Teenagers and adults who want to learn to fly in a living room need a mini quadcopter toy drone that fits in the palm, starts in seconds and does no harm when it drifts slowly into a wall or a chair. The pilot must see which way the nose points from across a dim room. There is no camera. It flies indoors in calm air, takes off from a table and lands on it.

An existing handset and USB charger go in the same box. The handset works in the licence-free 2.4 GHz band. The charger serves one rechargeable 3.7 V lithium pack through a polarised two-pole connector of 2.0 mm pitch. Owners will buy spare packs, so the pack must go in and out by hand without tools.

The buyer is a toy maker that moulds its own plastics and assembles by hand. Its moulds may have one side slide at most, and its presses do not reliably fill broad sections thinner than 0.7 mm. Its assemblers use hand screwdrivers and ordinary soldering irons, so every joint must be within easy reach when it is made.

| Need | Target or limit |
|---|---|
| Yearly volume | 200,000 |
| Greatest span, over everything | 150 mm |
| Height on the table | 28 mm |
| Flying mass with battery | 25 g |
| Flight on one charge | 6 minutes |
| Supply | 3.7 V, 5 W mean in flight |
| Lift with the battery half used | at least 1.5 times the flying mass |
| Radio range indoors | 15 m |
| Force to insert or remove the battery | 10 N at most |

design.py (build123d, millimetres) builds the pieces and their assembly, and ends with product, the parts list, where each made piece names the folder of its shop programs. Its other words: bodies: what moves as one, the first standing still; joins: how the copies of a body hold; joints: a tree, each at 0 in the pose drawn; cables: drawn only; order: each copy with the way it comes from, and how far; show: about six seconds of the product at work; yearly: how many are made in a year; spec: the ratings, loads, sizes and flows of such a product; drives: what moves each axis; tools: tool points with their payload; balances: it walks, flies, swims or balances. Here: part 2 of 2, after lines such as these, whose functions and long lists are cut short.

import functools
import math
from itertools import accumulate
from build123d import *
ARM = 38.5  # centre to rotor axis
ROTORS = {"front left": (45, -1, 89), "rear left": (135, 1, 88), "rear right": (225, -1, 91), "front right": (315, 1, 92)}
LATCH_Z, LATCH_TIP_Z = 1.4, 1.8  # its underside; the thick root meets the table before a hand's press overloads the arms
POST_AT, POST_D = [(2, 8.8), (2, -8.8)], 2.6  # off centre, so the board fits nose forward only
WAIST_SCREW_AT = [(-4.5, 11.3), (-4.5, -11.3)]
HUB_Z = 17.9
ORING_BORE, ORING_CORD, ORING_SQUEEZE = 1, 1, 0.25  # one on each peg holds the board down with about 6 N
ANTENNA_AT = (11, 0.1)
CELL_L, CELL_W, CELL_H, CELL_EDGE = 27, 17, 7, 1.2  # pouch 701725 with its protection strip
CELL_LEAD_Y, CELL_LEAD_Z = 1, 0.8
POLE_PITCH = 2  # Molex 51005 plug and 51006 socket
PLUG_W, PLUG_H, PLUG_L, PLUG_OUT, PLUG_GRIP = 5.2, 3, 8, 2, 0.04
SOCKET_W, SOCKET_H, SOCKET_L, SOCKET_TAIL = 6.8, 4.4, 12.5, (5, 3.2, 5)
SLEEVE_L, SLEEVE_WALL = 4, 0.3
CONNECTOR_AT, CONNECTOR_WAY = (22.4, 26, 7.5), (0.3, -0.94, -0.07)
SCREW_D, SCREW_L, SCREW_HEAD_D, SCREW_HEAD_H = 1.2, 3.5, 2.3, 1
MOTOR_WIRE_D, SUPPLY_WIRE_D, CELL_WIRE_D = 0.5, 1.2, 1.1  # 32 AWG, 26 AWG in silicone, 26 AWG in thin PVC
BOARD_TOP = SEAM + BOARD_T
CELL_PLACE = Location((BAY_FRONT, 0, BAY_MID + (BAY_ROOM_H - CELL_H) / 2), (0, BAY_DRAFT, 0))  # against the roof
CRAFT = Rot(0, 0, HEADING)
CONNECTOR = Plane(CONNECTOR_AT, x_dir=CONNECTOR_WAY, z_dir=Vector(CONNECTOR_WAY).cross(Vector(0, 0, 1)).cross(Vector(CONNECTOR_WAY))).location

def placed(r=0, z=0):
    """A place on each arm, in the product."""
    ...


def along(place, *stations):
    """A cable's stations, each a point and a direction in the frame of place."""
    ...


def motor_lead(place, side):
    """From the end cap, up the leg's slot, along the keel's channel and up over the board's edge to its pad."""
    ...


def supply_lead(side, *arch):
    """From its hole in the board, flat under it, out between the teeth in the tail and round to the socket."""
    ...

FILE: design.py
def cell_lead(side, *loop):
    """From the cell's taped end, out of the bay and round under the arm to its plug."""
    s, back = side * 0.6 * CELL_WIRE_D, SOCKET_L + PLUG_OUT
    return [*along(CRAFT * CELL_PLACE, ((-CELL_L, CELL_LEAD_Y + s, CELL_LEAD_Z), (-1, 0, 0))), *along(Location(), *loop),
            *along(CONNECTOR, ((back + SLEEVE_L, s, 0), (-1, 0, 0)), ((back, side * POLE_PITCH / 2, 0), (-1, 0, 0)))]


def copies(name, count=len(ROTORS)):
    return [f"{name}-{k + 1}" for k in range(count)]


PROPELLERS = ["Propeller B-1", "Propeller A-1", "Propeller B-2", "Propeller A-2"]
LEAD_COLOURS = {-1: ("red", "blue"), 1: ("white", "black")}
MOTOR = "coreless brushed motor 0615, 3.7 V 0.6 A, 60000 rpm, shaft 0.8"  # bought two of each hand, told apart by their leads; one name here
CELL_PLUG = "battery plug Molex 51005, 2 poles, 2.0 mm, with heat-shrink sleeve"  # comes crimped to the cell's leads
product = {
    "name": "Mini quadcopter",
    "yearly": 200000,
    "pieces": {
        "Upper shell": {"folder": "upper_shell", "material": "ABS", "finish": "glossy black plastic"},
        "Lower shell": {"folder": "lower_shell", "material": "PP", "finish": "black plastic"},
        "Window": {"folder": "window", "material": "PS", "finish": "#d4d7de translucent plastic"},
        "Foot": {"folder": "foot", "material": "TPE", "finish": "black rubber"},
        "Propeller A": {"folder": "propeller_a", "material": "PP", "finish": "white plastic"},
        "Propeller B": {"folder": "propeller_b", "material": "PP", "finish": "white plastic"},
        "Board": {"folder": "board", "material": "FR4", "finish": "green plastic"},
        "Motor can": {"bought": MOTOR, "material": "steel", "finish": "nickel", "grams": 0.6},
        "Motor end cap": {"bought": MOTOR, "material": "PA6", "finish": "black plastic", "grams": 0.08},
        "Motor magnet": {"bought": MOTOR, "material": "steel", "finish": "blackened steel", "grams": 0.7},
        "Motor bush": {"bought": MOTOR, "material": "sintered bronze", "finish": "bronze", "grams": 0.01},
        "Motor rotor": {"bought": MOTOR, "material": "copper", "finish": "copper", "grams": 0.35},  # the shaft is stainless steel
        "Screw": {"bought": f"TAPPING {SCREW_D}x{SCREW_L}"},
        "Board ring": {"bought": f"ORING {ORING_BORE}x{ORING_CORD}"},
        "Cell": {"bought": "lithium-polymer pouch cell 701725, 3.7 V 150 mAh 30C (60C burst), with 8 A protection circuit and pull tab", "finish": "aluminium", "grams": 4.5},
        "Supply socket": {"bought": "battery socket Molex 51006, 2 poles, 2.0 mm", "material": "PA6", "finish": "white plastic", "grams": 0.25},
        "Cell plug": {"bought": CELL_PLUG, "material": "PA6", "finish": "white plastic", "grams": 0.2},
        "Plug sleeve": {"bought": CELL_PLUG, "material": "HDPE", "finish": "black plastic", "grams": 0.02},
    },
    "bodies": {"airframe": ["Lower shell-1"], **{f"{name} rotor": [f"Motor rotor-{k + 1}", PROPELLERS[k]] for k, name in enumerate(ROTORS)}},
    "joins": [
        ["Cell-1", "Lower shell-1", "snap"],
        ["Cell plug-1", "Supply socket-1", "press"],  # held by the friction of its housing and sprung contacts
        *[[can, "Lower shell-1", "press"] for can in copies("Motor can")],
        *[[window, "Upper shell-1", "press"] for window in copies("Window")],
        *[[propeller, rotor, "press"] for propeller, rotor in zip(PROPELLERS, copies("Motor rotor"))],
    ],
    "joints": [{"name": name, "type": "hinge", "on": "airframe", "moves": f"{name} rotor", "at": tuple(place.position), "axis": [0, 0, hand]}
               for (name, (_, hand, _)), place in zip(ROTORS.items(), placed(ARM, HUB_Z))],
    # Direct drive at 0.57 mN m an ampere through 2.3 ohm: 0.6 A rated, 1.6 A stalled, 60,000 rpm unloaded.
    # A propeller takes 0.24 mN m in hover, at 17,800 rpm. Flat out it takes 0.42 at 23,400 rpm, where the four lift 35 to 40 g
    # from a half-spent cell that sags by 0.16 ohm; a full cell gives 0.5 mN m and up to 47 g.
    "drives": [{"joint": name, "by": [f"Motor can-{k + 1}", f"Motor rotor-{k + 1}"], "rated": 0.0003, "peak": 0.0005, "speed": 360000, "brake": False} for k, name in enumerate(ROTORS)],
    "tools": [{"on": "Lower shell-1", "at": [0, 0, LATCH_Z], "payload_kg": 0.003}],  # what it can lift under its belly; it has no hook and no rated payload
    "balances": True,
    # Rails: VBAT, 3.7 V from the cell, through plug and socket to J1 on 26 AWG: 1.2 A in hover, 3.2 to 3.7 A flat out.
    #        Four stalled motors would take 6.4 A; U1 reads their current on a shunt and holds it to 4 A, under the cell's 4.5 A.
    #        +3V0, 30 mA from regulator U4, for controller U1, inertial sensor U2 and radio U3, all on the board.
    # Motors: front left Q1 and J2, rear left Q2 and J3, rear right Q3 and J4, front right Q4 and J5; 0.9 A each flat out, on 32 AWG.
    #        A jammed one draws more than its throttle accounts for, and U1 has to stop all four within half a second. The firmware for this and for the 4 A limit is still to be written.
    # There are no brakes, encoders or stop button: the plug is the disconnect, and the gates are pulled low without a signal.
    # The cell's protection strip is the fuse: it opens at 8 A, on overcharge and on deep discharge.
    "cables": [
        *[{"d": MOTOR_WIRE_D, "finish": f"{colour} plastic", "through": motor_lead(place, side)}
          for place, (_, hand, _) in zip(placed(), ROTORS.values()) for side, colour in zip((1, -1), LEAD_COLOURS[hand])],
        {"d": SUPPLY_WIRE_D, "finish": "red rubber", "through": supply_lead(1, ((9.5, 24.8, 8.5), (0.4, 0.7, -0.6)), ((13.9, 31.5, 4.8), (0.9, 0.4, -0.2)), ((22, 29.1, 6.5), (0.5, -0.6, 0.6)))},
        {"d": SUPPLY_WIRE_D, "finish": "black rubber", "through": supply_lead(-1, ((10.8, 24.1, 9.9), (0.4, 0.7, -0.6)), ((12.5, 27.7, 8.5), (0.6, 0.7, -0.2)), ((18.3, 29, 7.7), (0.9, -0.4, -0.2)))},
        {"d": CELL_WIRE_D, "finish": "red plastic", "through": cell_lead(1, ((14.5, 9.1, 8), (0.9, -0.3, -0.1)), ((18.7, 4.1, 8), (0.5, -0.9, 0.2)), ((25.8, 2, 8.8), (0.9, 0.3, -0.3)))},
        {"d": CELL_WIRE_D, "finish": "black plastic", "through": cell_lead(-1, ((13.8, 10.1, 8.9), (1, -0.3, 0.1)), ((19.2, 4.4, 9), (0.8, -0.6, 0.1)), ((26.5, 3.9, 7.3), (0.6, 0.6, -0.4)))},
        # The radio's quarter-wave antenna, 30 mm of wire from J6, curls under the dome.
        {"d": MOTOR_WIRE_D, "finish": "white plastic", "through": along(CRAFT, ((*ANTENNA_AT, BOARD_TOP + MOTOR_WIRE_D / 2), (0, 1, 0.2)), ((10.6, 2.6, 15.2), (-0.4, 1, 0.5)), ((7, 4.2, 16.5), (-1, 0.1, 0.2)),
                                                                        ((-4, 4, 17.2), (-1, -0.2, 0)), ((-8, -3, 17), (0, -1, 0)))},
    ],
    "order": [
        {"put": ["Lower shell-1"]},
        {"put": copies("Foot"), "from": [0, 0, 1], "travel": 16},
        # Each motor goes in with its leads toward the body, and they are laid in the arm's channel.
        *[{"put": [f"Motor {part}-{k + 1}" for part in ("can", "end cap", "magnet", "bush", "rotor")] + [f"Motor bush-{k + 5}"], "from": [0, 0, 1], "travel": 16} for k in range(len(ROTORS))],
        # The board comes with its antenna and supply leads. Once it is seated, the motors' leads are soldered to it from above.
        {"put": ["Board-1"], "from": [0, 0, 1], "travel": 10},
        {"put": copies("Board ring", len(POST_AT)), "from": [0, 0, 1], "travel": 4},
        {"group": "top", "steps": [{"put": ["Upper shell-1"]}, {"put": copies("Window"), "from": [0, 0, -1], "travel": 6}]},
        {"put": ["@top"], "from": [0, 0, 1], "travel": 14},
        {"put": copies("Screw", len(ROTORS) + len(WAIST_SCREW_AT)), "from": [0, 0, -1], "travel": 18},
        {"put": PROPELLERS, "from": [0, 0, 1], "travel": 10},
        {"put": ["Cell-1"], "from": [1, 1, 0], "travel": 30},
        # The socket hangs on the board's leads, and is swung aside while the cell slides in
        {"put": ["Supply socket-1"], "from": [1, 1, 0], "travel": 25},
        {"put": ["Cell plug-1", "Plug sleeve-1"], "from": CONNECTOR_WAY, "travel": PLUG_L - PLUG_OUT + 0.5},
    ],
    "show": [
        {"light": True, "seconds": 0.5},
        {"move": {name: 720 for name in ROTORS}, "seconds": 1.5},
        {"move": {name: 2880 if "rear" in name else 2160 for name in ROTORS}, "seconds": 2, "steady": True},
        {"move": {name: (2880 if "rear" in name else 2160) + (2160 if hand > 0 else 1440) for name, (_, hand, _) in ROTORS.items()}, "seconds": 2, "steady": True},
    ],
    # 22 g flying mass; 150 mAh give six minutes at 5 W. The size is over opposite guards.
    "spec": {"size": [135, 135, 25.4], "grams": 22, "volts": 3.7, "watts": 5, "run_hours": 0.1},
}
